**Low underride AGV with tote rack**

**Who and why**
- Assembly plants move parts in totes by hand truck. They need a low automated guided vehicle that drives under a tote rack, lifts it, carries it to the next station and sets it down. We supply vehicle and rack together.

**Load and duty**
- 250 kg of goods, 300 kg with rack and totes
- At least 40 m/min laden; lift or set down within 3 s
- Rack feet at least 15 mm off the floor when carried
- 8 hours on one charge at a mean 150 W

**Space**
- Turns on the spot, laden, within a 1,800 mm circle
- No wider than 1,000 mm
- Underside of the lowest tote at most 550 mm high, for hand loading
- Vehicle, rack and empty totes under 320 kg, for goods lifts

**Site**
- Indoor, dry, smooth floors; ramps up to 3°
- If it fails, one person pushes it laden on the level with at most 200 N
- Nothing handled in service weighs over 30 kg

**Must work with**
- Six stacking totes, 580 × 420 × 255 mm, in two stacks of three (240 mm stacking pitch)
- Magnetic floor tape and RFID floor tags
- 24 V, 16 A docking charger with two contacts 64 mm apart, 103 mm above the floor
- ISO 3691-4, including detection of people in the direction of travel

**Business**
- 200 a year
- Factory cost of about €11,000 with rack; at most €15,000 for tooling
- We are an industrial truck builder with machining, sheet metal, welding, painting and assembly in house. Regional suppliers offer castings, forgings, mouldings, extrusions, heat treatment, gears and electronics.

# The design

**What the floor and the ramp ask**

I allow 240 kg for vehicle, rack and empty totes, so with 250 kg of goods about 490 kg rolls. To leave room for growth I calculate with 540 kg. Rolling at 2% takes 106 N and a 3° ramp 277 N, together 383 N. At 40 m/min that is about 260 W at the wheels.

The turning circle settles the layout. With a fixed axle near one end, 530 mm from the middle, the far rack corner swings at about 1,250 mm, a circle of 2.5 m. With two driven wheels in the middle, steered by their speed difference, the corner swings at √(430² + 680²) = 804 mm. So the wheels sit at mid-length, 460 mm apart, with four swivel casters at the corners.

Rigidly mounted drive wheels would fail on the ramp. With casters 1,060 mm apart, the foot of a 3° ramp leaves the middle 530 × tan 3° / 2 = 14 mm above the floor. At the crest the wheels must rise as far. Each drive therefore hangs on a sprung arm, which lets the wheel sink 19 mm and rise 15 mm.

**Pressing the wheels down**

The arm is 10 mm steel plate, hinged 150 mm lengthwise from the axle on a shoulder screw in two bronze bushes. A coil spring at its tail is compressed from 196 to 112 mm and gives about 284 N. Levered by 315/150, that is 596 N at the wheel; with the drive's own weight I estimate 710 N. At a friction of 0.6, two wheels pull about 850 N. At the foot of the ramp the springs relax and each wheel keeps about 500 N, so 600 N remains against the 383 N needed.

The casters carry the rest: (5,300 − 1,420)/4 = 970 N each, about half their 200 kg rating.

The spring must be safe to fit. Its bracket is screwed to the bulkhead unloaded, the spring drops through it, and two fully threaded M8 × 100 bolts draw a cap down. They still have their full 8 mm of thread when the spring is slack.

**Motors, and pushing a dead vehicle**

A 350 W servo motor with 1.12 N m at 3,000 rpm, through 40:1, gives 75 rpm and 47 m/min on a 200 mm wheel. At 92% efficiency that is 41 N m, or 410 N per wheel. A worm gearbox of that ratio would be cheaper, but it locks at rest and the vehicle could not be pushed. I take a helical bevel gearbox, and the motors' spring brakes hold the vehicle. A key switch releases them from the batteries, past the controls.

The wheel shaft runs in two 6205 bearings. Its smallest section is 18 mm in the gearbox, with a keyway 3.5 mm deep. The 14.5 mm core that remains sees 107 MPa at the 64 N m peak; C45 yields in shear at about 196. Fatigue at the keyway is still to be worked out.

**Fifty millimetres of lift**

Pins on the deck locate the rack. The stroke adds up from 10 mm of clearance under the rack, 20 mm for the pins to enter and 20 mm of lift. Four screw jacks would need four screws, four nuts and a chain to keep them in step, and would run into their ends if the control overshot. I use one lengthwise shaft with a 25 mm crank at each end. Cam followers in slotted yokes drive the deck both ways, and half a turn is the whole stroke. At the top the load puts no torque on the gearbox.

The rack's weight arrives 5 mm past mid-stroke, at a lever of 24.5 mm. With some 18 kg of deck, rods and yokes about 3,120 N is lifted, so 76 N m. The same motor through 180:1, at 52%, gives 105 N m and a half turn in 1.8 s. Four 25 mm shafts in 95 mm long plain bearings guide the deck.

A pin that misses its hole must not wreck the rack. Each hole of 46 mm sits in a 6 mm steel channel bolted between two bearers, and the pin's cone finds it from 21 mm off. A distance sensor in the deck shows a rack that is not seated.

**Keeping the totes low**

The rack's underside stands 420 mm high; lowered, the pins end at 410. The vehicle's top is at 368 mm. The lift shaft lies above the drives, with the batteries ahead of and behind them. Between the rack's feet there are 764 mm for a body 571 mm wide.

**Sheet metal for 200 a year**

Castings or pressings would use up the tooling money, so the chassis is mostly 4 mm S235, laser-cut, with tabs and slots that locate the plates for welding. The end shells are rolled from 2 mm sheet and welded to flat rims. Top plate and lift deck are aluminium: the 10 mm deck weighs 12 kg, against 35 kg in steel. Wheel shafts, lift shaft, cranks and hitch pins are turned from C45. Only the lamp housing gets a mould.

The rack is 40 mm slot profile, sawn, drilled and bolted with M8 into tapped cores. A welded tube rack would need a fixture and paint.

**Batteries, wiring and stopping**

Eight hours at 150 W take 1.2 kWh. Two lead batteries of 12 V and 65 Ah hold 1.56 kWh. Lithium would be lighter, but the mass limit doesn't need it and the cost aim speaks against it. Each battery is strapped to a tray that slides out on the floor through the right flank.

Cables pass the bulkheads in grommets; the drives' cables hang in loops over the arm hinges, and the rack sensor's loop follows the deck. A safety scanner looks out at each end, 180 mm above the floor, below the top of the 200 mm test piece. Nose first the vehicle only creeps at 0.1 m/s, to leave the charger, but with a single scanner it could run into someone unseen even so. The nose scanner shares the cable of the stop button beside it.

**Building and servicing it**

The chassis is welded and coated first. Casters and drivers go on, then the drives are lowered in and hinged from outside, and the springs are drawn down. The lift's gearmotor, shaft and cranks follow. The top plate comes as a unit with deck, guides and yokes, and the followers are screwed in through the end bulkheads. Control trays, shells, batteries and side panels close it. A wheel comes off through the arch in its side frame.

**Check against the brief**

- Payload: met on lift torque, 76 of 105 N m at 300 kg. Rack and empty totes add up to about 55 kg, so 250 kg of goods make 305, which takes 78. With the totes slid against one guard rail I estimate 100, a thin margin that must be measured; if it fails, the rack needs stops that keep the totes central. The maker must confirm the worm gearbox for this torque.
- Speed: met, 47 m/min. Lift time: met, 1.8 s at full motor speed.
- Feet off the floor: 20 mm with a level deck; to be tested at the corners under an uneven load. At a ramp's crest the front feet lose 170 × 890/1,060 × tan 3° = 7.5 mm and keep 12.5. If the buyer wants 15 there too, which is to be asked, the cranks need more throw.
- Eight hours: met with new batteries, using 77% of the nominal capacity; once they have aged below that, they no longer last the shift. They must be changed when a test at 6.25 A gives less than 50 Ah.
- Turning circle: met in size, 1,609 mm. Turning itself is to be tested: the tyres give up to about 196 N m, and I estimate that swinging laden casters takes 110 to 170. On a slippery floor that is little.
- Width: met, 876 mm over the feet. Tote height: met, 486 mm carried.
- Mass: 240 kg allowed for; a sum over the pieces comes nearer 276. To be weighed; both are under 320.
- Ramp of 3°: met as drawn. At the crest the wheels must rise 14 mm and have 15; with 13 they would reach their buffers and casters would unload. This takes spring guides only 51 mm long, and slots 80 mm wide in the hoods' cheeks, which clear the wheel housings by 2.4 mm. Between tyre and hood 3.3 mm is left at the crest and 1.8 mm on the buffers. Whether the rubber can give so far that they touch is to be tested. Where welding tolerances use up the spare 1 mm, the casters need shims.
- Pushing: about 150 N estimated, to be tested. The brakes release only with the isolator on and some charge in the batteries. If these are flat, it takes a charger at the charging socket, which works with the controls dead.
- Handling: met for the vehicle's parts, about 24 kg for a battery with its tray and 27 kg for the top plate with the deck. The vehicle must first leave the rack, and panel and sill take twelve screws. A full tote averages 44 kg: if the buyer's people lift it by hand, which is open, they need a lifting aid.
- Totes, tape, tags and charger contacts: met in position.
- ISO 3691-4: people must be detected in both directions, as the brief asks for it at any speed. Nose first this is met: creeping at 0.1 m/s, the vehicle runs 0.1 × 0.5 = 50 mm in the half second that I allow for stopping, and the nose scanner's field reaches 300 mm ahead. Tail first it isn't shown: half a second at 47 m/min takes 390 mm, and braking adds to it. The tail scanner's field must exceed the stopping distance measured laden down the ramp. The rest is to be assessed.
- Cost: not costed; vehicle with rack and tooling are to be priced against €11,000 and €15,000 before release. Lead batteries, laser-cut plate and a single mould serve it; the second scanner adds to it.

One more weak spot: if one end of the lift jams, all the torque falls on one crank key. A peak of 160 N m would put 16 kN on it, 400 MPa on 40 mm² of flank, and C45 yields at about 340. The lift driver's torque limit is therefore set to 120 N m, which makes 12 kN and 300 MPa and still exceeds the 100 N m for totes that have slid.

Changing aged batteries is upkeep and doesn't hold up the release.

design.py (build123d, millimetres) builds the pieces and their assembly, and ends with product, the parts list, where each made piece names the folder of its shop programs. Its other words: bodies: what moves as one, the first standing still; joins: how the copies of a body hold; joints: a tree, each at 0 in the pose drawn; after: joints that move first; lifts_off: kept on by its weight, or free to be pulled out; stops: copies that meet at the end of a range; loops: pins that close a linkage; couples: gears, screws, belts and cables; rolls: how it runs on the floor; springs: their two ends; cables: drawn only; order: each copy with the way it comes from, and how far; show: about six seconds of the product at work; along: threaded on before the wire is fixed; slings: cloth or cord fast to two bodies; carries: the load of its use; yearly: how many are made in a year; spec: the ratings, loads, sizes and flows of such a product; drives: what moves each axis; tools: tool points with their payload; unit: two parts of one bought reducer or screw. Part 1 of 5:

FILE: design.py
"""Low underride AGV with a crank-driven lift deck, carrying a profile rack with six totes."""

from functools import cache
from math import asin, atan2, cos, degrees, dist, hypot, radians, sin, sqrt, tan

from build123d import *

# It travels toward +y. The end called the tail leads, with the tape sensor; the nose trails

X, Y, Z = Vector(1, 0, 0), Vector(0, 1, 0), Vector(0, 0, 1)
CUT, ADD = Mode.SUBTRACT, Mode.ADD
BOTH = (-1, 1)  # left and right, or front and rear
CLEAR = {3: 3.4, 4: 4.5, 5: 5.5, 6: 6.6, 8: 9, 10: 11}  # ISO 273 clearance holes
SUNK = 2.24  # ISO 10642 head, times the thread
CLINCH = {4: (5.4, 7.9, 2), 6: (8.7, 11, 4)}  # self-clinching nuts: hole, body, height

# Body
HALF_LENGTH, HALF_WIDTH, SKIRT_Z, TOP_Z = 680, 285, 25, 368
NOSE_R, NOSE_ANGLE, CORNER_R = 640, 23.5, 40
SKIN = 2
EDGE_BREAK = 0.3  # on the sheet's cut edges: brushed by hand on the rolled shells, milled on the flat pieces
SEAM_Y, SEAM_GAP = 451, 2
SHELL_PLAY, RIM_SLIT = 0.5, 20  # a side, between an end shell and the chassis; the slit lets its flanks spring
SILL_TOP, PANEL_BOTTOM = 76, 83
PANEL_SCREW_Y, PANEL_SCREW_Z, SILL_SCREW_Z = (-438, -190, 190, 438), (100, 340), 52
SHELL_SCREW_Y, SHELL_SCREW_Z = 466, (76, 208, 340)
NOTCH_TOP, NOTCH_BOTTOM, NOTCH_Z = 108, 85, 328  # half widths of the lamp notch, and its sill
SONAR_X, SONAR_Z, SONAR_HOLE = 141, 143, 18.5
BUTTON_X, BUTTON_Z, BUTTON_HOLE = 215, 332, 22.3  # IEC 60947-5-1 panel hole
START_AT, BUZZER_AT = (112, -600), (0, -585)
PINHOLE_X, PINHOLE_D = -243, 6
VENT_Y, VENT_Z, VENT_HIGH = (482, 574), 221, 20
SCREEN_Y, SCREEN_Z, SCREEN_LONG, SCREEN_HIGH, SCREEN_DEEP = 222, 249, 226, 130, 34
ISOLATOR_Y, ISOLATOR_Z, ISOLATOR_PLATE, ISOLATOR_PITCH = 25, 240, 74, 54
RIM_T, RIM_WIDE, SKIRT_RIM_WIDE, RIM_SCREW_INSET = 4, 26, 16, 16
LAMP_PROUD, LENS_T, LENS_INSET = 1, 2, 5
LAMP_WALL, BEZEL_BACK, LAMP_SCREW_X, LAMP_SCREW_INSET = 2.5, 1.7, 92, 11
SCAN_Z, SCAN_SLOT, SCAN_HALF = 180, 30, 240  # each scanner's slot in its shell, 180 degrees wide and below the 200 test piece of ISO 3691-4
CHARGE_Z, CHARGE_X, CHARGE_WIDE, CHARGE_HIGH, CHARGE_SOCKET_Z = 103, 32, 124, 50, 265
ANTENNA_AT, ANTENNA_HOLE = (170, -510), 12.5
TOP_T, TOP_SCREW_X, TOP_SCREW_Y = 6, 262, (-400, -140, 140, 400)

# Rack, as carried
BAR, CAP_T = 40, 4  # slot 8 profile
SLOT_MOUTH, SLOT_WIDE, LIP_T, CORE_HALF, CORE_FLAT, CORE_BORE = 8.2, 20.4, 3.5, 8, 13.4, 6.8
VOID, VOID_AT, BAR_R, TAP_DEEP, HEAD_HOLE = 6, 15, 3, 14, 14
RACK_X, RACK_Y, POST_Y, END_Y = 410, -30, 630, 610  # middle of the rack; posts and end members stand about it
RACK_Z, GUARD_Z, LEG_Z, TIE_Z = 440, 585, 48, 62  # undersides
LEG_Y = (-620, 315)
DECK_BOLT_X = 320
RACK_DECK_T, MAT_T, RACK_LIFT = 4, 2, 20
FOOT_D, FOOT_STEM = 56, 20
MARKER_Z, MARKER_HIGH = 140, 126
HITCH_Y, HITCH_SPAN, HITCH_HOLE, HITCH_T, HITCH_WIDE, HITCH_BOLT_X = 340, 120, 46, 6, 110, 35
TOTE_LONG, TOTE_WIDE, TOTE_HIGH, TOTE_NEST, TOTE_WALL = 580, 420, 255, 15, 3
TOTE_X, TOTE_Y, TOTE_TIERS = 25, (-326, 262), 3
TOTE_INSET = 14  # from the rim to the wall
CARD_WIDE, CARD_HIGH, CARD_T, CARD_Z, TAG_SIZE, TAG_X = 115, 76, 0.6, 46, (130, 74), -116

FRAME_X = HALF_WIDTH - SKIN
SHELL_HALF = HALF_WIDTH + SHELL_PLAY
NOSE_CENTRE = NOSE_R - HALF_LENGTH
RIM_Z = TOP_Z - SKIN - RIM_T
FRAME_TOP = TOP_Z - TOP_T
STRUT_Y = sum(LEG_Y) / 2
CROSS_Y = (RACK_Y - END_Y, 0, RACK_Y + END_Y)
BEARER_Y = [y + s * (HITCH_SPAN + BAR) / 2 for y in (-HITCH_Y, HITCH_Y) for s in BOTH]  # one on each side of each hitch plate
MEMBER_Y = sorted((*CROSS_Y, *BEARER_Y))
PAD_Y = MEMBER_Y[1:-1]  # the members that lie on the lift deck
RAIL_LONG = 2 * POST_Y + BAR - 2 * CAP_T
CROSS_LONG = 2 * RACK_X - BAR
TIE_LONG = LEG_Y[1] - LEG_Y[0] - BAR
RACK_DECK = (CROSS_LONG - 2, 2 * END_Y - BAR + 12)
TOTE_Z = RACK_Z + BAR + RACK_DECK_T + MAT_T
TOTE_PITCH = TOTE_HIGH - TOTE_NEST

# Chassis
PLATE, FLOOR_Z, FLANGE_X, FRAME_Y = 4, 25, 252, 480
INNER_Y, OUTER_Y = 240, 426  # inner faces of the bulkheads
SHELF_T, SHELF_Y, TONGUE_X, TONGUE_Y, GUSSET_X = 8, 584, 72, 668, 60
TONGUE_BOLT, SCANNER_BOLT, SCANNER_Y = (50, 654), (20, 620), 635
TAB, TAB_PLAY, TAB_X, TAB_Z = 16, 0.2, 150, (120, 330)  # tabs and slots locate the plates for welding
SHELF_TAB_Y, LUG_TAB_Y, GUSSET_TAB_Z, KEEPER_TAB, KEEPER_TAB_Y = 510, -200, 80, 8, 28
GROMMET_HOLE, GROMMET_Z, TRUNK_X, BATTERY_WAY_X, POWER_WAY_X = 36, 300, 185, 160, 212
CASTER_X, CASTER_Y, CASTER_HIGH, CASTER_D, TRAIL, CASTER_HOLES = 185, 530, 128, 100, 45, (40, 30)
SKIRT_RIM_Y = 580  # the rims end outside the casters' sweep
HORN_Z = 55  # the side frames' horns start so high, and pass over that sweep
SKIRT_RIM_HOLE_X = 230

# Drive
WHEEL_D, WHEEL_WIDE, WHEEL_X, HUB_LONG = 200, 50, 230, 44
ARM_X, ARM_T, ARM_DROOP, ARM_BUMP = 139, 10, 7, 6  # the wheel sinks 19 and rises 15; the foot and the crest of a 3 degree ramp take 14
ARCH_R, ARCH_Z = 106, 82  # round the wheel as it hangs when the vehicle is jacked up
PIVOT_Y, PIVOT_Z, PIVOT_D, PIVOT_LONG, PIVOT_X = -150, 54, 16, 100, 105  # ISO 7379 shoulder screw, from the end of its shoulder
PIVOT_ACCESS = 28  # in each side frame, for reamer, tap, screw and driver
HOOD_T, HOOD_HALF, HOOD_TOP, HOOD_CORNER, HOOD_X = 1.5, 109, 218, 60, (198, 277)  # the wheel's hood, at the middle of its sheet
CHEEK_SLOT, CHEEK_SLOT_Z, CHEEK_FOOT, CHEEK_BOLT = 80, 113, 18, (186, 80)
LUG_T, TUBE_D, BUSH_D, BUSH_LONG, BUSH_FLANGE, END_PLAY, HEAD_GAP = 12, 30, 20, 16, 2, 0.5, 1
BEARING_ID, BEARING_OD, BEARING_WIDE, BEARING_GAP, LIP_BORE = 25, 52, 15, 28, 45  # 6205
SLIP, H7, K5, S7 = 0.03, 0.02, 0.01, 0.05  # play of a keyed or piloted seat and of a bearing's outer ring; grip on its inner ring and on a bush
FLOAT = 1  # the gearbox alone locates the wheel shaft; the outer rings slide so far each way
END_PLATE_D, END_PLATE_T, HOUSING_FLANGE = 36, 6, 10
SPRING_X, SPRING_Y, PAD_Z, PAD_T, PAD_HALF = 176, 165, 83, 10, 28
SPRING_OD, SPRING_WIRE, SPRING_COILS, SPRING_FITTED, SPRING_FREE = 54, 4.5, 10, 112, 196
SEAT_D, SEAT_HIGH, GUIDE_D, BUFFER_D, BUFFER_HIGH, BUFFER_TIP, BUFFER_STUD, BRACKET_T, BRACKET_BOLT = 42, 12, 32, 20, 15, 10, 10, 8, (20, 46)
SPRING_WAY, BRACKET_HALF, BRACKET_ACCESS = 58, 39, 18  # the spring drops through its bracket, whose screws are driven through the end bulkhead
DRAW_Y, DRAW_EAR, DRAW_LONG = 40, 14, 100  # two bolts draw the cap down; they have their full thread while the spring is still slack
MOTOR_FACE, MOTOR_PCD, MOTOR_SHAFT, MOTOR_FLANGE = 60, 70, 14, 8  # 60 mm servo flange
STATOR_LONG, BRAKE_LONG, ENCODER_LONG = 95, 38, 22
MOTOR_SOCKET = {"power": 75, "brake": 112, "encoder": 143}  # behind the flange
SOCKET_OUT = 42
BEVEL_40 = dict(half=35.5, radius=50, centres=40, bore=18, spigot=60, pilot=2.5, pcd=75, thread=6, flange=70, stage=0, offset=0)  # helical bevel gearbox with the faces of an NMRV 040
WORM_50 = dict(half=42.5, radius=58, centres=50, bore=25, spigot=70, pilot=2, pcd=85, thread=8, flange=125, stage=45, offset=44)  # NMRV 050 faces; a helical stage sets the motor off
STAGE_GEAR_D, STAGE_GEAR_Z = 66, (15, 28)  # behind the motor's flange
QUILL_OUT = 3.5  # the hollow shafts stand so far beyond the faces
KEYS = {18: (6, 6, 3.5, 50), 20: (6, 6, 3.5, 22), 25: (8, 7, 4, 36)}  # DIN 6885: width, height, depth in the shaft, length
BEVEL_R, BEVEL_FACE, BEVEL_BACK, HELICAL_Z, LAYSHAFT_HALF = 23, 9, 11, (-20, -6), 27  # the drive's gears, from the middle of their case
MOTOR_NM, MOTOR_RPM, BEVEL_RATIO, HELICAL_RATIO, STAGE_RATIO, LIFT_WORM_RATIO = 1.12, 3000, 5, 8, 3, 60

# Lift
CRANK_Z, THROW, CRANK_D, CRANK_T, CRANK_BOSS, CRANK_BORE = 285, 25, 76, 25, 3, 20
FOLLOWER_D, FOLLOWER_WIDE, FOLLOWER_STUD, FOLLOWER_SHANK = 32, 14, 12, 12  # CF12-1 cam follower
UNIT_LONG, UNIT_FLANGE, UNIT_BOLT_X, UNIT_GAP, SHAFT_WAY = 28.5, 11, 38, 1.5, 36  # SBLF205 self-aligning flange bearing
INSERT_D, COLLAR_D, COLLAR_SCREW, COLLAR_SCREW_Z = 44, 34, 6, 24.5
TORQUE_X, TORQUE_T, TORQUE_BUSH_D, TORQUE_GAP = 100, 8, 22, 20  # the gearbox rides on the shaft, so far from the bulkhead
YOKE_SLOT = FOLLOWER_D + 0.1
YOKE_T, YOKE_HALF, YOKE_BOLT_X, TENON, TENON_PLAY, EAR_HALF = 12, 56, 42, 40, 0.4, 10
SWITCH_X, SWITCH_D, SWITCH_LONG, SWITCH_LEAD, SWITCH_SET = 80, 12, 70, 1, 3  # the lower meets the ear 1 before its dead centre, and each is set 3 up or down in its slot
EAR_RISE = 3  # on the ear's upper edge, so that the upper switch trips 4 early and holds while a laden deck sags and leans
GUIDE_X, GUIDE_Y, ROD_D, ROD_LONG = 218, 385, 25, 162  # lowered, the rods end 8 above the batteries
LM_OD, LM_LONG, LM_FLANGE_D, LM_FLANGE_T, LM_PCD = 40, 95, 62, 8, 51  # plain bearing with the flange of an LMF25
DECK_X, DECK_Y, DECK_T, RUBBER_T, PIN_D, PIN_REACH = 250, 445, 10, 3, 42, 20
PIN_TIP, PIN_CONE, PIN_THREAD = 4, 16, 12  # the cone finds a hole that is 21 off
PLEATS, PLEAT_DEEP, BELLOWS_T = 3, 12, 0.8
RACK_SENSOR_AT, REFLECTOR_D, TOP_WINDOW = (-100, -100), 36, (150, 200)  # the sensor rides in the deck, and dips into the top plate's window

# Electrics
BATTERY, TERMINAL_Y, STRAP_T, STRAP_WIDE, STRAP_BOLT_X = (350, 166, 175), 60, 3, 36, 198
TERMINAL_X, TERMINAL_SUNK, KEEPER_X, KEEPER_WIDE = 160, 20, -222, 40
BATTERY_PAD, BATTERY_PAD_Z, PAD_R = (50, 36, 12), 162, 5
STRAP_PAD_X, STRAP_GAP, BAY_TOP = 145, 9, 252  # the foam under the strap is squeezed by a quarter
SLED_T, SLED_WIDE, SLED_X, SLED_HIGH, GRIP, GRIP_Z = 3, 160, 238, 158, (100, 32), 70  # the battery's tray
LOCK_Z, LOCK_HALF, LOCK_NECK, LOCK_TOE, LOCK_HEEL_Y, LOCK_HEEL, LOCK_PLAY = 24, 12, 8, 6, -64, 12, 1  # the tray's lock, about its screw
PLUG_SIZE, PLUG_Z, PLUG_BOLT, PLUG_POLE, PLUG_WAY = (44, 26, 38), 132, 32, 11, 25
DRIVER_X, DRIVER_Z, DRIVER_SIZE, DRIVER_EAR = (-80, -30, 80), 130, (40, 85, 130), 80  # left wheel, lift, right wheel
BRAKE_RELAY_X, BRAKE_RELAY_SIZE = 25, (44, 60, 130)
POWER_X, POWER_Z, POWER_T, POWER_BOLT_X, POWER_BOLT_Z = (100, 270), 222, 4, (125, 245), 243
POWER_END, LEDGE_BOLT_Y, LEDGE_REACH, LEDGE_SET = -228, -212, 40, 3  # its front end lies on a ledge; slots take up 3 each way between the bulkheads
FUSE_AT, BRANCH_AT, BLOCK_AT, CONTACTOR_AT, EAR_PITCH = (160, 165), (214, 0), (174, -155), ((160, 45), (160, -45), (214, 105)), 28
TRAY_X, TRAY_Z, TRAY_T, TRAY_BOLT_X, TRAY_BOLT_Z = 158, (166, 358), 2, 120, (176, 349)
BOARD, BOARD_T, BOARD_AT, STANDOFF_HIGH = (160, 100), 1.6, (-70, 268), 8
BOARD_HOLES = [(u, v) for u in (-75, 0, 75) for v in (-45, 45)]
BOARD_SOCKETS = {"supply": (-55, 42), "bus 1": (-25, 42), "bus 2": (22, 42), "lamp": (55, 42), "sonar 1": (-58, -42), "sonar 2": (-38, -42), "output": (-16, -42), "input 1": (18, -42), "input 2": (38, -42), "input 3": (58, -42)}
MODULE_X, COMPUTER_HOLES, RAIL_HOLE, RAIL_HIGH = 88, (40, 58), 54, 7.5  # EN 60715 rail 35 x 7.5
LAMP_BOARD, LAMP_BOARD_Z, LAMP_BOARD_DEEP, LAMP_BOARD_HOLE = (150, 20), 346, 26, 69
SCREEN_CUT, SCREEN_BOLT = (177, 101), (95, 40)
READER_EAR, TAPE_Y, TAPE_Z, TAPE_BOLT_X, TAPE_BOLT_Y, TAPE_BRACKET_T = 36, 610, 43, 50, 590, 4
CHARGE_DEEP, CONTACT_D, CONTACT_HEAD, CONTACT_STEM, CONTACT_NECK = 38, 36, 6, 56, (18, 26)
NUT_HIGH, RING_LUG_T, RING_LUG_LONG = 6.8, 1, 22

FLOOR_TOP = FLOOR_Z + PLATE
WALL_X = FRAME_X - PLATE
AXLE_Z = WHEEL_D / 2
SHELF_TOP = CASTER_HIGH + SHELF_T
ARM_IN, ARM_OUT = ARM_X - ARM_T / 2, ARM_X + ARM_T / 2
GEARBOX_X = ARM_IN - BEVEL_40["half"]
SHOULDER_X = ARM_IN + QUILL_OUT  # where the hollow shaft meets the inner bearing
QUILL_LONG = 2 * (BEVEL_40["half"] + QUILL_OUT)
STACK = 2 * BEARING_WIDE + BEARING_GAP
HUB_X = WHEEL_X - WHEEL_WIDE / 2
AXLE_ENDS = (2 - QUILL_LONG, HUB_X + HUB_LONG - 2 - SHOULDER_X)
AXLE_KEYS = ((BEVEL_40["bore"], -QUILL_LONG / 2), (BEARING_ID, HUB_X + HUB_LONG / 2 - 1 - SHOULDER_X))
TUBE_LONG = PIVOT_LONG - HEAD_GAP - LUG_T - 2 * (BUSH_FLANGE + END_PLAY)
TUBE_X = PIVOT_X + (PIVOT_LONG - HEAD_GAP - LUG_T) / 2
INNER_LUG_X, OUTER_LUG_X = PIVOT_X - LUG_T / 2, PIVOT_X + PIVOT_LONG - HEAD_GAP - LUG_T / 2
SPRING_Z = PAD_Z + PAD_T
SPRING_TOP = SPRING_Z + SPRING_FITTED
BUMP_Z = PIVOT_Z + (SPRING_Z + SEAT_HIGH - PIVOT_Z) / cos(radians(ARM_BUMP)) + (SPRING_Y + BUFFER_TIP / 2 - PIVOT_Y) * tan(radians(ARM_BUMP))
GUIDE_LONG = round(SPRING_TOP - BUMP_Z - BUFFER_HIGH, 1)
DRIVE_RATIO, LIFT_RATIO = BEVEL_RATIO * HELICAL_RATIO, STAGE_RATIO * LIFT_WORM_RATIO
LAYSHAFT_R = BEVEL_40["centres"] / (HELICAL_RATIO + 1)
LIFT_BOX_Y = WORM_50["half"] + TORQUE_GAP - INNER_Y
CRANK_Y = INNER_Y + PLATE + UNIT_LONG + UNIT_GAP
SWITCH_Z = (CRANK_Z - THROW - EAR_HALF + SWITCH_LEAD, CRANK_Z + THROW + EAR_HALF - SWITCH_LEAD)
LIFT_SHAFT_HALF = CRANK_Y + CRANK_BOSS + CRANK_T - 1
LIFT_KEYS = ((CRANK_BORE, -CRANK_Y - 14), (CRANK_BORE, CRANK_Y + 14), (BEARING_ID, LIFT_BOX_Y))
YOKE_Y = CRANK_Y + CRANK_BOSS + CRANK_T + 1 + FOLLOWER_WIDE / 2
DECK_TOP = RACK_Z - RUBBER_T
DECK_Z = DECK_TOP - DECK_T
BATTERY_Y = (INNER_Y + PLATE + OUTER_Y) / 2
BATTERY_Z = FLOOR_TOP + SLED_T
STRAP_HALF = BATTERY[0] / 2 - 2 + STRAP_GAP
POWER_TOP = POWER_Z + POWER_T
TRAY_Y = OUTER_Y + PLATE + TRAY_T
SCREEN_X = SCREEN_DEEP - SKIN - WALL_X
CHARGE_FACE = HALF_LENGTH - 2

# Sockets and terminals of the bought electrics, each about its own origin
DRIVER_FRONT = {"safe in": 54, "safe out": 34, "power": 10, "inputs": -15, "encoder": -40}
DRIVER_TOP = {"supply": -72, "bus in": -48, "bus out": -24}
BRAKE_FRONT = {"left": (-11, -15), "right": (11, -15), "lift": (-11, 10), "limit 1": (11, 10), "limit 2": (11, 32), "home": (-11, -40), "left driver": (-11, 32), "lift driver": (-11, 54), "right driver": (11, 54)}
BRAKE_TOP = {"plus": (11, -48), "minus": (11, -24), "release": (-11, -48), "relay": (-11, -24)}
CONTACTOR_STUD, CONTACTOR_COIL, CONTACTOR_HIGH, FUSE_STUD, STUD_HIGH, BLOCK_EAR = 13, 15, 58, 28, 36, 68
BLOCK_WAYS = {"plus": (-48, 25), "left": (-14, 25), "lift": (14, 25), "right": (42, 25), "battery": (-14, -25), "control": (14, -25), "charge": (42, -25)}
BRANCH_WAYS = {"control feed": (-9, -19), "control": (-9, 19), "charge feed": (9, 19), "charge": (9, -19)}
ISOLATOR_D, ISOLATOR_STUD, ISOLATOR_DEEP, SCREEN_GLASS, SCREEN_SOCKET = 40, 11, 50, (154, 86), 60
COMPUTER_DEEP, COMPUTER_SOCKET_Y = 54, -36
COMPUTER_SOCKETS = {"bus": -44, "scanner": -22, "screen": 0, "reader": 22, "antenna": 44}
RELAY_SOCKETS = {"nose stop": (0, 40), "tail stop": (22, 40), "supply": (0, 20), "board": (22, 20), "drives": (22, 0), "coil 1": (0, -20), "coil 2": (22, -20), "mirrors": (0, -40), "scanner": (22, -40),
                 "left speed": (-22, 40), "right speed": (-22, 20), "pilot": (0, 0)}
CONVERTER_SOCKETS = {"plus": (-9, -38), "minus": (9, -38), "board": (9, 38), "relay": (9, -8)}
MODULE_DEEP, CONVERTER_X, RELAY_X, SCANNER_SOCKET, SENSOR_LONG, CONTACTS_DEEP = 100, 112, 55, (14, 16), 40, 42
SOCKET_POLE, SOCKET_PILOT = 5, 7


# ---------------------------------------------------------------- features and places


def at(x=0, y=0, z=0, up=Z, right=None):
    """A place whose z points along up."""
    return Location(Plane((x, y, z), x_dir=right or (Y if abs(Vector(up).X) > 0.999 else X), z_dir=up))


def block(xs, ys, zs, mode=ADD):
    with Locations((sum(xs) / 2, sum(ys) / 2, sum(zs) / 2)):
        Box(abs(xs[1] - xs[0]), abs(ys[1] - ys[0]), abs(zs[1] - zs[0]), mode=mode)


def boss(places, d, length, mode=ADD):
    """Cylinders that rise from each place along its z."""
    with Locations(*places):
        Cylinder(d / 2, length, align=(Align.CENTER, Align.CENTER, Align.MIN), mode=mode)


def bore(places, d, depth):
    """Holes that sink from each place against its z."""
    with Locations(*places):
        Cylinder(d / 2, depth, align=(Align.CENTER, Align.CENTER, Align.MAX), mode=CUT)


def countersunk(places, thread, depth):
    with Locations(*places):
        CounterSinkHole(CLEAR[thread] / 2, SUNK * thread / 2, depth, counter_sink_angle=90)


def turned(points, mode=ADD):
    """Revolves a half section of (radius, z) points about z."""
    with BuildSketch(Plane.XZ, mode=Mode.PRIVATE) as half:
        Polygon(*points, align=None)
    revolve(half.sketch, Axis.Z, mode=mode)


def window(a, b, r):
    """A rounded opening between the corners a and b, in the open sketch."""
    with Locations(((a[0] + b[0]) / 2, (a[1] + b[1]) / 2)):
        RectangleRounded(abs(b[0] - a[0]), abs(b[1] - a[1]), r, mode=CUT)


def circles(points, d):
    with Locations(*points):
        Circle(d / 2, mode=CUT)


def tabs(points, size):
    """Tabs on a plate's edges, in the open sketch."""
    with Locations(*points):
        Rectangle(*size)


def slots(points, size, play=TAB_PLAY):
    """The slots that take such tabs."""
    with Locations(*points):
        Rectangle(size[0] + play, size[1] + play, mode=CUT)


def lever(*lobes):
    """Round lobes (centre, radius) and the flanks tangent to them, in the open sketch."""
    for centre, r in lobes:
        with Locations(centre):
            Circle(r)
    for (a, ra), (b, rb) in zip(lobes, lobes[1:]):
        heading, lean = atan2(b[1] - a[1], b[0] - a[0]), asin((rb - ra) / dist(a, b))
        touch = lambda c, r, s: (c[0] - s * r * sin(heading + s * lean), c[1] + s * r * cos(heading + s * lean))
        Polygon(touch(a, ra, -1), touch(b, rb, -1), touch(b, rb, 1), touch(a, ra, 1), align=None)


def grid(xs, ys):
    return [(x, y) for x in xs for y in ys]


def pair(value, middle=0):
    return middle - value, middle + value


def bolt_circle(d, centre=(0, 0)):
    """Four holes on the diagonals."""
    return grid(pair(d / sqrt(8), centre[0]), pair(d / sqrt(8), centre[1]))


def bent_strip(points, t, plane):
    """The section of a sheet whose middle follows the points, bent at a radius of 1.25 thicknesses."""
    with BuildSketch(plane, mode=Mode.PRIVATE) as section:
        with BuildLine():
            FilletPolyline(*points, radius=1.75 * t)
        trace(line_width=t)
    return section.sketch


def end_plan(inset, back=SEAM_Y + SEAM_GAP / 2, z=0):
    """The rounded end of the body in plan, from the seam to the tip."""
    s, c = sin(radians(NOSE_ANGLE)), cos(radians(NOSE_ANGLE))
    land = (SHELL_HALF - NOSE_R * s - CORNER_R * (1 - s)) / c
    big, small, half = NOSE_R - inset, CORNER_R - inset, SHELL_HALF - inset
    a = (big * s, NOSE_CENTRE - big * c)
    b = (a[0] + land * c, a[1] + land * s)
    flank = (half, b[1] + small * c)
    other = lambda p: (-p[0], p[1])
    with BuildSketch(Plane.XY.offset(z), mode=Mode.PRIVATE) as plan:
        with BuildLine():
            ThreePointArc(other(a), (0, NOSE_CENTRE - big), a)
            Line(a, b)
            RadiusArc(b, flank, -small)
            Polyline(flank, (half, -back), (-half, -back), other(flank))
            RadiusArc(other(flank), other(b), -small)
            Line(other(b), other(a))
        make_face()
    return plan.sketch


def on_nose(x, z, sunk=0):
    """A place on the nose's arc with z pointing out of the body."""
    out = Vector(x, -sqrt(NOSE_R**2 - x**2), 0) / NOSE_R
    return at(*(Vector(0, NOSE_CENTRE, z) + out * (NOSE_R - sunk)), up=out, right=Z.cross(out))


def nose_y(x, inset):
    return NOSE_CENTRE - sqrt((NOSE_R - inset) ** 2 - x**2)


def notch_outline(inset, top):
    """The lamp's trapezoid, seen from the front."""
    flare = (NOTCH_TOP - NOTCH_BOTTOM) / (TOP_Z - NOTCH_Z)
    half = lambda z: NOTCH_BOTTOM + flare * (z - NOTCH_Z) - inset * hypot(1, flare)
    low = NOTCH_Z + inset
    with BuildSketch(Plane.XZ, mode=Mode.PRIVATE) as outline:
        Polygon((-half(low), low), (half(low), low), (half(top), top), (-half(top), top), align=None)
        fillet(outline.vertices().group_by(Axis.Y)[0], 10 - inset)
    return outline.sketch


ENDS = (Location(), Rotation(0, 0, 180))  # nose and tail
COVER_SCREWS = [(s * x, y) for s in BOTH for x, y in ((FRAME_X - 14, -475), (200, nose_y(200, RIM_SCREW_INSET)), (45, nose_y(45, RIM_SCREW_INSET)), (90, -465))]
LAMP_SCREWS = [(x, nose_y(x, LAMP_SCREW_INSET)) for x in pair(LAMP_SCREW_X)]
SKIRT_RIM_HOLES = [(x, nose_y(x, SKIN + SKIRT_RIM_WIDE / 2)) for x in (*pair(SKIRT_RIM_HOLE_X), 0)]
GUIDES = grid(pair(GUIDE_X), pair(GUIDE_Y))
BULKHEAD_Y = (*pair(INNER_Y + PLATE / 2), *pair(OUTER_Y + PLATE / 2))
FLOOR_NUTS = grid(pair(SPRING_X), [SPRING_Y])
CHEEK_SCREWS = grid(*map(pair, CHEEK_BOLT))
BRACKET_BOLTS = [(x, INNER_Y + PLATE, SPRING_TOP - BRACKET_BOLT[1]) for middle in pair(SPRING_X) for x in pair(BRACKET_BOLT[0], middle)]
POWER_SCREWS = [(x, c[1]) for c, ear in [(c, EAR_PITCH) for c in (FUSE_AT, BRANCH_AT, *CONTACTOR_AT)] + [(BLOCK_AT, BLOCK_EAR)] for x in pair(ear, c[0])]
BOARD_POSTS = [(BOARD_AT[0] + u, BOARD_AT[1] + v) for u, v in BOARD_HOLES]
COMPUTER_SCREWS = grid(pair(COMPUTER_HOLES[0], MODULE_X), pair(COMPUTER_HOLES[1], BOARD_AT[1]))
RAIL_SCREWS = grid(pair(RAIL_HOLE, MODULE_X), [BOARD_AT[1]])


# ---------------------------------------------------------------- shells, panels and covers


def end_shell():
    with BuildPart() as shell:
        extrude(end_plan(0, z=SKIRT_Z), TOP_Z - SKIRT_Z)
        extrude(end_plan(SKIN, back=0), TOP_Z, mode=CUT)
        extrude(notch_outline(0, TOP_Z + 5), HALF_LENGTH + 5, mode=CUT)
        bore([on_nose(x, SONAR_Z, -2) for x in pair(SONAR_X)], SONAR_HOLE, 8)
        bore([on_nose(x, BUTTON_Z, -2) for x in pair(BUTTON_X)], BUTTON_HOLE, 8)
        bore([at(s * SHELL_HALF, -SHELL_SCREW_Y, z, s * X) for s in BOTH for z in SHELL_SCREW_Z], CLEAR[4], SKIN)
        with BuildSketch(Plane.XY.offset(SCAN_Z)):  # the scanner's slot
            Polygon((0, NOSE_CENTRE), (-2 * SCAN_HALF, 2 * nose_y(SCAN_HALF, 0) - NOSE_CENTRE), (2 * SCAN_HALF, 2 * nose_y(SCAN_HALF, 0) - NOSE_CENTRE), align=None)
        extrude(amount=SCAN_SLOT / 2, both=True, mode=CUT)
    return shell.part


def cut_edges(shell):
    """Where the shell's two skins meet its cut faces."""
    skins = shell.faces().filter_by(lambda face: face.area > SKIN * sum(edge.length for edge in face.edges()))
    edges = [edge for face in skins for edge in face.edges()]
    return [edge for edge in edges if edges.count(edge) == 1]


def make_nose_shell(brushed=True):
    with BuildPart() as shell:
        add(end_shell())
        bore([on_nose(PINHOLE_X, BUTTON_Z, -2)], PINHOLE_D, 8)
        if brushed:
            chamfer(cut_edges(shell), EDGE_BREAK)
    return shell.part


def make_tail_shell(brushed=True):
    with BuildPart() as shell:
        add(end_shell())
        bore([on_nose(-BUTTON_X, CHARGE_SOCKET_Z, -2)], BUTTON_HOLE, 8)
        with BuildSketch(Plane.YZ):  # air slots in both flanks
            with Locations((-sum(VENT_Y) / 2, VENT_Z)):
                SlotOverall(VENT_Y[1] - VENT_Y[0], VENT_HIGH)
        extrude(amount=SHELL_HALF + 1, both=True, mode=CUT)
        with BuildSketch(Plane.XZ):  # charging window
            with Locations((0, CHARGE_Z)):
                RectangleRounded(CHARGE_WIDE + 4, CHARGE_HIGH + 4, 2)
        extrude(amount=HALF_LENGTH + 5, mode=CUT)
        if brushed:
            chamfer(cut_edges(shell), EDGE_BREAK)
    return shell.part


def make_shell_rim():
    with BuildPart() as rim:
        extrude(end_plan(SKIN), RIM_T)
        extrude(end_plan(SKIN + RIM_WIDE, back=SEAM_Y + RIM_WIDE), RIM_T, mode=CUT)
        block(pair(RIM_SLIT / 2), (-SEAM_Y, -SEAM_Y - RIM_WIDE - 1), (0, RIM_T), CUT)
        bore([at(x, y, RIM_T) for x, y in COVER_SCREWS], 4, RIM_T)
        countersunk([at(x, y, RIM_T) for x, y in LAMP_SCREWS], 4, RIM_T)
    return rim.part


def make_skirt_rim():
    """Stiffens the shell's lower edge, where it is knocked."""
    with BuildPart() as rim:
        extrude(end_plan(SKIN, back=SKIRT_RIM_Y), RIM_T)
        extrude(end_plan(SKIN + SKIRT_RIM_WIDE, back=0), RIM_T, mode=CUT)
        bore([at(x, y, RIM_T) for x, y in SKIRT_RIM_HOLES], CLEAR[4], RIM_T)  # tooling holes
    return rim.part


def end_cover(holes):
    with BuildPart() as cover:
        extrude(end_plan(SKIN + 0.5, back=SEAM_Y), SKIN)
        bore([at(x, y, SKIN) for x, y in COVER_SCREWS], CLEAR[4], SKIN)
        for (x, y), d in holes:
            bore([at(x, y, SKIN)], d, SKIN)
    return cover.part


def make_nose_cover():
    return end_cover([(START_AT, BUTTON_HOLE), (BUZZER_AT, BUTTON_HOLE), (ANTENNA_AT, ANTENNA_HOLE)])


def make_tail_cover():
    return end_cover([])


def flank_sheet(bottom, top, screw_z, windows=()):
    with BuildPart() as sheet:
        with BuildSketch(Plane.YZ):
            with Locations((0, (bottom + top) / 2)):
                RectangleRounded(2 * SEAM_Y - SEAM_GAP, top - bottom, 2)
            circles(grid(PANEL_SCREW_Y, screw_z), CLEAR[4])
            for y, z, long, high, r in windows:
                window((y - long / 2, z - high / 2), (y + long / 2, z + high / 2), r)
        extrude(amount=SKIN / 2, both=True)
    return sheet.part


def make_left_panel():
    screen = (SCREEN_Y, SCREEN_Z, SCREEN_LONG + 8, SCREEN_HIGH + 8, 12)
    isolator = (ISOLATOR_Y, ISOLATOR_Z, ISOLATOR_PLATE + 2, ISOLATOR_PLATE + 2, 5)
    return flank_sheet(PANEL_BOTTOM, TOP_Z, PANEL_SCREW_Z, [screen, isolator])


def make_right_panel():
    return flank_sheet(PANEL_BOTTOM, TOP_Z, PANEL_SCREW_Z)


def make_sill():
    return flank_sheet(SKIRT_Z, SILL_TOP, [SILL_SCREW_Z])


# ---------------------------------------------------------------- rack


def slot_outline():
    """One T-slot of the profile, from lip to lip."""
    under = BAR / 2 - LIP_T
    shoulder = CORE_HALF + (SLOT_WIDE - CORE_FLAT) / 2
    half = [(SLOT_MOUTH / 2, BAR / 2), (SLOT_MOUTH / 2, under), (SLOT_WIDE / 2, under), (SLOT_WIDE / 2, shoulder), (CORE_FLAT / 2, CORE_HALF)]
    return half + [(-x, y) for x, y in reversed(half)]


@cache
def profile_section():
    with BuildSketch(mode=Mode.PRIVATE) as section:
        RectangleRounded(BAR, BAR, BAR_R)
        with PolarLocations(0, 4):
            Polygon(*reversed(slot_outline()), align=None, mode=CUT)
        with GridLocations(2 * VOID_AT, 2 * VOID_AT, 2, 2):
            Rectangle(VOID, VOID, mode=CUT)
        Circle(CORE_BORE / 2, mode=CUT)
    return section.sketch


def profile(length, tapped, bolts):
    """A length of profile about its middle. bolts: (place along it, side that the head enters from)."""
    with BuildPart() as bar:
        extrude(profile_section(), length / 2, both=True)
        if tapped:
            bore([at(z=s * length / 2, up=s * Z) for s in BOTH], 8, tapped)
        for along, side in bolts:
            mouth = [at(*(side * BAR / 2 + Z * along), up=side)]
            bore(mouth, HEAD_HOLE, LIP_T + 1)
            bore(mouth, CLEAR[8], BAR)
    return bar.part


# For each profile: length, depth of the tapped ends, bolt holes. Lying rails have their y upward and their z toward the nose.
PROFILES = {
    "base rail": (RAIL_LONG, 0, [(RACK_Y - y, Y) for y in (*LEG_Y, STRUT_Y)] + [(y, -Y) for y in pair(POST_Y)] + [(RACK_Y - y, s * X) for y in MEMBER_Y for s in BOTH]),
    "guard rail": (RAIL_LONG, 0, [(y, Y) for y in pair(POST_Y)]),
    "cross member": (CROSS_LONG, TAP_DEEP, []),
    "bearer": (CROSS_LONG, TAP_DEEP, [(x, X) for x in pair(HITCH_BOLT_X)]),
    "post": (GUARD_Z - RACK_Z - BAR, TAP_DEEP, []),
    "leg": (RACK_Z - LEG_Z, FOOT_STEM + 3, [(TIE_Z + BAR / 2 - (RACK_Z + LEG_Z) / 2, Y)]),
    "strut": (RACK_Z - TIE_Z - BAR, TAP_DEEP, []),
    "tie rail": (TIE_LONG, TAP_DEEP, [(0, -Y)]),
}


def make_base_rail():
    return profile(*PROFILES["base rail"])


def make_guard_rail():
    return profile(*PROFILES["guard rail"])


def make_cross_member():
    return profile(*PROFILES["cross member"])


def make_bearer():
    return profile(*PROFILES["bearer"])


def make_post():
    return profile(*PROFILES["post"])


def make_leg():
    return profile(*PROFILES["leg"])


def make_strut():
    return profile(*PROFILES["strut"])


def make_tie_rail():
    return profile(*PROFILES["tie rail"])


def deck_sheet(t, hole):
    with BuildPart() as deck:
        with BuildSketch():
            with Locations((0, RACK_Y)):
                RectangleRounded(*RACK_DECK, 3)
            circles(grid(pair(DECK_BOLT_X), PAD_Y), hole)
        extrude(amount=t)
    return deck.part


def make_rack_deck():
    return deck_sheet(RACK_DECK_T, CLEAR[6])


def make_deck_mat():
    """Keeps the totes from sliding in a hard stop."""
    return deck_sheet(MAT_T, HEAD_HOLE)


def make_hitch_plate():
    """A channel about the pin's hole, bolted between two bearers: it bears the laden rack on the tip of a pin that has missed."""
    m = HITCH_T / 2
    y, top = HITCH_SPAN / 2 - m, BAR - 1
    with BuildPart() as plate:
        extrude(bent_strip([(-y, top), (-y, m), (y, m), (y, top)], HITCH_T, Plane.YZ), HITCH_WIDE / 2, both=True)
        bore([at(z=HITCH_T)], HITCH_HOLE, HITCH_T)
        bore([at(x, s * HITCH_SPAN / 2, BAR / 2, s * Y) for s in BOTH for x in pair(HITCH_BOLT_X)], 8, HITCH_T)
    return plate.part


def make_end_cap():  # the crush ribs of its pegs are drawn as oversize
    with BuildPart() as cap:
        with BuildSketch():
            RectangleRounded(BAR, BAR, BAR_R)
        extrude(amount=CAP_T)
        chamfer(cap.edges().group_by(Axis.Z)[-1], 1)
        boss([at(up=-Z)], CORE_BORE + 0.08, 8)
        for x in pair(VOID_AT):
            block(pair(VOID / 2, x), pair(VOID / 2, x), (-6, 0))
    return cap.part


def make_foot():
    """Hangs from the leg's end at z = 0."""
    sole = RACK_LIFT - LEG_Z
    with BuildPart() as foot:
        turned([(0, sole), (FOOT_D / 2, sole), (FOOT_D / 2, sole + 7), (12, sole + 16), (4, sole + 17), (4, FOOT_STEM), (0, FOOT_STEM)])
    return foot.part


def make_slot_nut():
    """Bears on the inside of the lips at z = 0."""
    with BuildPart() as nut:
        block(pair(9), pair(10), (-4.5, 0))
        block(pair(3.9), pair(10), (0, 3))
        bore([at(z=3)], 6, 8)
    return nut.part


def make_marker():
    with BuildPart() as marker:
        block(pair(BAR / 2 - 2), pair(MARKER_HIGH / 2), (0, 1))
    return marker.part


def make_tote():  # no draft
    long, wide = TOTE_LONG - 2 * TOTE_INSET, TOTE_WIDE - 2 * TOTE_INSET
    with BuildPart() as tote:
        with BuildSketch(Plane.XY.offset(TOTE_NEST)):
            RectangleRounded(wide, long, 14)
        extrude(amount=TOTE_PITCH)
        with BuildSketch():  # the foot enters the tote below
            RectangleRounded(wide - 2 * TOTE_WALL - 2, long - 2 * TOTE_WALL - 2, 12)
        extrude(amount=TOTE_NEST)
        for z, high, inset in ((TOTE_HIGH - 12, 12, 0), (TOTE_HIGH - 42, 4, 2), (TOTE_NEST, 5, 6)):  # rim, belt and stacking flange
            with BuildSketch(Plane.XY.offset(z)):
                RectangleRounded(TOTE_WIDE - 2 * inset, TOTE_LONG - 2 * inset, 20 - inset)
            extrude(amount=high)
        with BuildSketch(Plane.XY.offset(TOTE_NEST)):  # upright ribs
            with Locations(*[(0, s * y) for s in BOTH for y in (165, 235)]):
                Rectangle(TOTE_WIDE - 14, 8)
            with Locations(*[(s * x, 0) for s in BOTH for x in (80, 120, 160)]):
                Rectangle(8, TOTE_LONG - 14)
        extrude(amount=TOTE_PITCH)
        block(pair(76), pair(TOTE_LONG / 2 - 3), (TOTE_HIGH - 62, TOTE_HIGH - 42))  # hand grips
        block(pair(CARD_WIDE / 2 + 3), pair(long / 2 + 3), (CARD_Z - 3, CARD_Z + 6))  # card holders
        for s in BOTH:
            block(pair(CARD_WIDE / 2 + 0.2), (s * long / 2, s * (long / 2 + 0.8)), (CARD_Z, CARD_Z + 6), CUT)
        with BuildSketch(Plane.XY.offset(TOTE_NEST + TOTE_WALL)):
            RectangleRounded(wide - 2 * TOTE_WALL, long - 2 * TOTE_WALL, 11)
        extrude(amount=TOTE_HIGH, mode=CUT)
    return tote.part


def make_packing():
    with BuildPart() as packing:
        with BuildSketch():
            RectangleRounded(TOTE_WIDE - 40, TOTE_LONG - 40, 15)
        extrude(amount=TOTE_HIGH - 45)
    return packing.part


def make_tote_card():
    with BuildPart() as card:
        block(pair(CARD_WIDE / 2), (0, CARD_HIGH), (0, CARD_T))
    return card.part


def make_job_tag():
    """Hooks over a tote's rim at z = 0."""
    rim = TOTE_INSET + TOTE_WALL
    with BuildPart() as tag:
        block(pair(TAG_SIZE[0] / 2), (-CARD_T, 0), (-TAG_SIZE[1], 0))
        block(pair(TAG_SIZE[0] / 2), (-CARD_T, rim + CARD_T), (0, CARD_T))
        block(pair(TAG_SIZE[0] / 2), (rim, rim + CARD_T), (-20, 0))
    return tag.part


# ---------------------------------------------------------------- welded chassis


def make_floor():
    with BuildPart() as floor:
        with BuildSketch():
            Rectangle(2 * FRAME_X, 2 * (OUTER_Y + PLATE))
            for s in BOTH:
                window((s * (HUB_X - 7), -ARCH_R), (s * (FRAME_X + 40), ARCH_R), 25)
            circles([(0, 0)], 36)
            circles(grid([0], pair(READER_EAR)) + CHEEK_SCREWS, 4)
            circles(FLOOR_NUTS, CLINCH[6][0])
            slots(grid(pair(TAB_X), BULKHEAD_Y), (TAB, PLATE))
            slots(grid((*pair(INNER_LUG_X), *pair(OUTER_LUG_X)), [LUG_TAB_Y]), (LUG_T, TAB))
            slots([(KEEPER_X, y) for middle in pair(BATTERY_Y) for y in pair(KEEPER_TAB_Y, middle)], (PLATE, KEEPER_TAB))
            for y, long in ((-LOCK_NECK / 2, 3 * LOCK_NECK), (LOCK_HEEL_Y, LOCK_HEEL)):  # for the toe and heel of each battery's lock
                slots(grid([SLED_X + PLATE / 2], pair(BATTERY_Y, y)), (PLATE, long), LOCK_PLAY)
        extrude(amount=PLATE)
    return floor.part


def side_frame(s, windows, holes=()):
    """An upright wall with its top flange turned inward."""
    x, z = s * (FRAME_X - PLATE / 2), FRAME_TOP - PLATE / 2
    with BuildPart() as frame:
        extrude(bent_strip([(x, FLOOR_TOP), (x, z), (s * FLANGE_X, z)], PLATE, Plane.XZ), SEAM_Y - 1, both=True)
        block((s * WALL_X, s * FRAME_X), pair(FRAME_Y), (FLOOR_TOP, FRAME_TOP - 13))
        with BuildSketch(Plane.YZ.offset(x)):  # horns that carry the caster shelves
            for e in BOTH:
                horn = [(FRAME_Y, HORN_Z), (SHELF_Y - 10, CASTER_HIGH - 15), (SHELF_Y - 10, SHELF_TOP + 15), (FRAME_Y, VENT_Z - VENT_HIGH)]
                Polygon(*[(e * y, z) for y, z in horn[::e]], align=None)
        extrude(amount=PLATE / 2, both=True)
        with BuildSketch(Plane.YZ):
            SlotCenterToCenter(2 * ARCH_Z, 2 * ARCH_R, rotation=90)  # the wheel comes off through this arch
            for (y0, z0), (y1, z1), r in windows:
                with Locations(((y0 + y1) / 2, (z0 + z1) / 2)):
                    RectangleRounded(abs(y1 - y0), z1 - z0, r)
            with Locations((PIVOT_Y, PIVOT_Z)):
                Circle(PIVOT_ACCESS / 2)
            tabs(grid(BULKHEAD_Y, TAB_Z), (PLATE + TAB_PLAY, TAB + TAB_PLAY))
            tabs(grid(pair(SHELF_TAB_Y), [CASTER_HIGH + SHELF_T / 2]), (TAB + TAB_PLAY, SHELF_T + TAB_PLAY))
        extrude(amount=s * HALF_WIDTH, mode=CUT)
        screws = grid(PANEL_SCREW_Y, (*PANEL_SCREW_Z, SILL_SCREW_Z)) + grid(pair(SHELL_SCREW_Y), SHELL_SCREW_Z)
        for points, d in ((screws, 4), *holes):
            bore([at(s * FRAME_X, y, z, s * X) for y, z in points], d, PLATE)
        bore([at(s * TOP_SCREW_X, y, FRAME_TOP) for y in TOP_SCREW_Y], CLINCH[6][0], PLATE)
    return frame.part


def make_left_frame():
    screen = ((SCREEN_Y - SCREEN_LONG / 2, SCREEN_Z - SCREEN_HIGH / 2), (SCREEN_Y + SCREEN_LONG / 2, SCREEN_Z + SCREEN_HIGH / 2), 8)
    isolator = grid(pair(ISOLATOR_PITCH / 2, ISOLATOR_Y), pair(ISOLATOR_PITCH / 2, ISOLATOR_Z))
    bays = [((s * 262, 58), (s * 408, top), 20) for s, top in ((-1, 318), (1, 158))]  # windows that lighten it beside the batteries
    return side_frame(-1, [screen, ((-175, 198), (-98, 272), 16), *bays], [([(ISOLATOR_Y, ISOLATOR_Z)], ISOLATOR_D + 2), (isolator, 4)])


def make_right_frame():
    bays = [((s * (INNER_Y + PLATE + 5), 0), (s * (OUTER_Y - 5), BAY_TOP), 8) for s in BOTH]  # open to the floor, on which the batteries slide out
    return side_frame(1, bays + [((-200, 226), (200, 322), 20)])


def bulkhead(windows, holes, mortises=()):
    """A cross wall, seen from the nose."""
    with BuildPart() as wall:
        with BuildSketch(Plane.XZ):
            with Locations((0, (FLOOR_TOP + FRAME_TOP) / 2)):
                Rectangle(2 * WALL_X, FRAME_TOP - FLOOR_TOP)
            tabs(grid(pair(TAB_X), [FLOOR_TOP]), (TAB, 2 * PLATE))
            tabs(grid(pair(WALL_X), TAB_Z), (2 * PLATE, TAB))
            for s in BOTH:
                window((s * (FLANGE_X - 3), FRAME_TOP - 12), (s * HALF_WIDTH, TOP_Z), 3)
            for a, b in windows:
                window(a, b, 10)
            for points, d in holes:
                circles(points, d)
            for points, size in mortises:
                slots(points, size)
        extrude(amount=PLATE / 2, both=True)
    return wall.part


def make_end_bulkhead():
    windows = [((-148, 190), (148, 336)), ((-240, 58), (-90, 104)), ((90, 58), (240, 104))]
    mortises = [(grid(pair(TAB_X), [CASTER_HIGH + SHELF_T / 2]), (TAB, SHELF_T)), (grid(pair(GUSSET_X), [GUSSET_TAB_Z]), (PLATE, TAB))]
    access = ([(x, z) for x, _, z in BRACKET_BOLTS], BRACKET_ACCESS)
    return bulkhead(windows, [(grid(pair(TRUNK_X), [GROMMET_Z]), GROMMET_HOLE), (grid(pair(TRAY_BOLT_X), TRAY_BOLT_Z), 4), access], mortises)


def inner_holes(ways):
    lift = [([(0, CRANK_Z)], SHAFT_WAY), (grid(pair(UNIT_BOLT_X), [CRANK_Z]), CLEAR[8])]
    return lift + [(grid(ways, [GROMMET_Z]), GROMMET_HOLE), (grid(POWER_BOLT_X, [POWER_BOLT_Z]), 4)]


def make_front_bulkhead():
    motors = [((s * 48, 96), (s * 142, 182)) for s in BOTH]  # each drive motor is drawn off through one
    lightening = [((s * 164, 96), (s * 256, 210)) for s in BOTH]
    with BuildPart() as wall:
        add(bulkhead(motors + lightening, inner_holes((-TRUNK_X, BATTERY_WAY_X)) + [([(TORQUE_X, CRANK_Z)], CLEAR[10])]))
        with BuildSketch(Plane.XZ):
            with Locations(*grid([SWITCH_X], SWITCH_Z)):
                SlotCenterToCenter(2 * SWITCH_SET, SWITCH_D + 0.5, rotation=90)
        extrude(amount=PLATE / 2, both=True, mode=CUT)
    return wall.part


def make_rear_bulkhead():
    screen = ((-HALF_WIDTH - 10, SCREEN_Z - SCREEN_HIGH / 2 - 6), (-211, SCREEN_Z + SCREEN_HIGH / 2 + 6))
    drivers = (grid((*DRIVER_X, BRAKE_RELAY_X), pair(DRIVER_EAR, DRIVER_Z)), 4)
    brackets = ([(x, z) for x, _, z in BRACKET_BOLTS], CLEAR[8])
    return bulkhead([screen, ((-230, 60), (-120, 135)), ((120, 60), (230, 135))], inner_holes((-TRUNK_X, BATTERY_WAY_X, POWER_WAY_X)) + [drivers, brackets])

def make_caster_shelf():
    back = OUTER_Y + PLATE
    with BuildPart() as shelf:
        with BuildSketch() as plan:
            half = [(WALL_X, -back), (WALL_X, -SHELF_Y), (TONGUE_X, -SHELF_Y), (TONGUE_X, -TONGUE_Y)]
            Polygon(*[(-x, y) for x, y in half], *reversed(half), align=None)
            fillet(plan.vertices().filter_by(lambda v: v.Y < -back - 1), 8)
            tabs(grid(pair(TAB_X), [-back]), (TAB, 2 * PLATE))
            tabs(grid(pair(WALL_X), [-SHELF_TAB_Y]), (2 * PLATE, TAB))
            circles([(x + u, v - CASTER_Y) for x in pair(CASTER_X) for u, v in grid(*map(pair, CASTER_HOLES))], 8)
            circles(grid(pair(TONGUE_BOLT[0]), [-TONGUE_BOLT[1], -TAPE_BOLT_Y]), CLEAR[6])
            circles(grid(pair(SCANNER_BOLT[0]), [-SCANNER_BOLT[1]]), CLEAR[4])
        extrude(amount=SHELF_T)
    return shelf.part


def make_gusset():
    with BuildPart() as gusset:
        with BuildSketch(Plane.YZ):
            Polygon((0, 0), (-150, 0), (-150, -12), (-12, -86), (0, -86), align=None)
            tabs([(0, GUSSET_TAB_Z - CASTER_HIGH)], (2 * PLATE, TAB))
        extrude(amount=PLATE / 2, both=True)
    return gusset.part


def hinge_lug(hole):
    """Stands on the floor and reaches forward to the bulkhead."""
    drop, reach = PIVOT_Z - FLOOR_TOP, INNER_Y + PIVOT_Y
    with BuildPart() as lug:
        with BuildSketch(Plane.YZ):
            Circle(18)
            Polygon((0, 18), (-reach, 18), (-reach, -drop), (30, -drop), (30, 6 - drop), (18, 12 - drop), (18, 0), align=None)
            tabs([(LUG_TAB_Y - PIVOT_Y, -drop)], (TAB, 2 * PLATE))
            circles([(0, 0)], hole)
        extrude(amount=LUG_T / 2, both=True)
    return lug.part


def make_inner_lug():
    return hinge_lug(12)


def make_outer_lug():
    return hinge_lug(PIVOT_D)


def make_wheel_hood():
    """Keeps what the right tyre throws up out of the electrics; the left one is the same, turned round."""
    half = [(HOOD_HALF, FLOOR_TOP), (HOOD_HALF, HOOD_TOP - HOOD_CORNER), (HOOD_HALF - HOOD_CORNER, HOOD_TOP)]
    with BuildPart() as hood:
        extrude(bent_strip(half + [(-y, z) for y, z in reversed(half)], HOOD_T, Plane.YZ.offset(HOOD_X[0])), HOOD_X[1] - HOOD_X[0], dir=X)
    return hood.part


def make_hood_cheek():
    """Closes the hood's inner side, astride the wheel housing."""
    m = HOOD_T / 2
    x, half, top = HOOD_X[0] - m, HOOD_HALF + m, HOOD_TOP + m
    with BuildPart() as cheek:
        extrude(bent_strip([(HOOD_X[0] - CHEEK_FOOT, FLOOR_TOP + m), (x, FLOOR_TOP + m), (x, top)], HOOD_T, Plane.XZ), half, both=True)
        with BuildSketch(Plane.YZ):
            SlotCenterToCenter(2 * CHEEK_SLOT_Z, CHEEK_SLOT, rotation=90)
            Rectangle(CHEEK_SLOT + 20, 2 * (FLOOR_TOP + 14))  # the feet pass the housing's flange
            for s in BOTH:
                Polygon(*[(s * half, top - HOOD_CORNER), (s * half, top), (s * (half - HOOD_CORNER), top)][::s], align=None)
        extrude(amount=HOOD_X[0], mode=CUT)
        bore([at(x, y, FLOOR_TOP + HOOD_T) for x, y in CHEEK_SCREWS if x > 0], CLEAR[4], HOOD_T)
    return cheek.part


def make_screen_pocket():
    """A folded tray; the screen sits on its inner face at z = 0."""
    long, high, deep, m = SCREEN_LONG / 2, SCREEN_HIGH / 2, SCREEN_DEEP - SKIN, SKIN / 2
    trough = lambda half: [(-half - m, deep), (-half - m, -m), (half + m, -m), (half + m, deep)]
    with BuildPart() as pocket:
        extrude(bent_strip(trough(long), SKIN, Plane.XZ), high - 1.25 * SKIN - 1, both=True)
        extrude(bent_strip(trough(high), SKIN, Plane.YZ), long - 1.25 * SKIN - 1, both=True)
        block(pair(SCREEN_CUT[0] / 2), pair(SCREEN_CUT[1] / 2), (-SKIN, 0), CUT)
        bore([at(u, v) for u, v in grid(*map(pair, SCREEN_BOLT))], CLEAR[3], SKIN)
    return pocket.part


def make_top_plate():
    with BuildPart() as plate:
        with BuildSketch():
            RectangleRounded(2 * FRAME_X - 1, 2 * SEAM_Y - 2, 3)
            for y in pair(YOKE_Y):
                window((-YOKE_HALF - 3, y - YOKE_T / 2 - 3), (YOKE_HALF + 3, y + YOKE_T / 2 + 3), 3)
            circles(GUIDES, ROD_D + 3)
            circles([p for centre in GUIDES for p in bolt_circle(LM_PCD, centre)], 5)
            RectangleRounded(2 * TOP_WINDOW[0], 2 * TOP_WINDOW[1], 30, mode=CUT)
        extrude(amount=TOP_T)
        countersunk([at(x, y, TOP_T) for x, y in grid(pair(TOP_SCREW_X), TOP_SCREW_Y)], 6, TOP_T)
    return plate.part


# ---------------------------------------------------------------- suspension and wheel shafts


def ring(outer, inner, length, edge=0.3):
    """A turned ring from z = 0 with broken edges."""
    with BuildPart() as part:
        with BuildSketch():
            Circle(outer / 2)
            Circle(inner / 2, mode=CUT)
        extrude(amount=length)
        if edge:
            chamfer(part.edges().filter_by(GeomType.CIRCLE), edge)
    return part.part


def key_seat(d, z):
    """Cuts the keyway for the shaft diameter d, on the +y side."""
    wide, _, deep, long = KEYS[d]
    with BuildSketch(Plane(origin=(0, d / 2 - deep, z), x_dir=Z, z_dir=Y), mode=Mode.PRIVATE) as seat:
        SlotOverall(long, wide)
    extrude(seat.sketch, deep + 1, mode=CUT)


def hub_keyway(d):
    """How far a hub's keyway reaches from the axis."""
    _, high, deep, _ = KEYS[d]
    return d / 2 - deep + high + 0.3


def keyed_bore(d, z0, z1):
    bore([at(z=z1)], d, z1 - z0)
    block(pair(KEYS[d][0] / 2), (0, hub_keyway(d)), (z0, z1), CUT)


def make_arm():
    """About the wheel's axis."""
    lobes = [((PIVOT_Y, PIVOT_Z - AXLE_Z), 23), ((0, 0), 50), ((SPRING_Y + PAD_HALF - 8, PAD_Z + PAD_T / 2 + 4 - AXLE_Z), 15)]
    with BuildPart() as arm:
        with BuildSketch(Plane.YZ):
            lever(*lobes)
            circles([(0, 0)], BEVEL_40["spigot"])
            circles(bolt_circle(BEVEL_40["pcd"]), CLEAR[6])
            circles([lobes[0][0]], TUBE_D + 0.1)
        extrude(amount=ARM_T / 2, both=True)
    return arm.part


def make_pivot_tube():
    return ring(TUBE_D, BUSH_D, TUBE_LONG, 0.5)
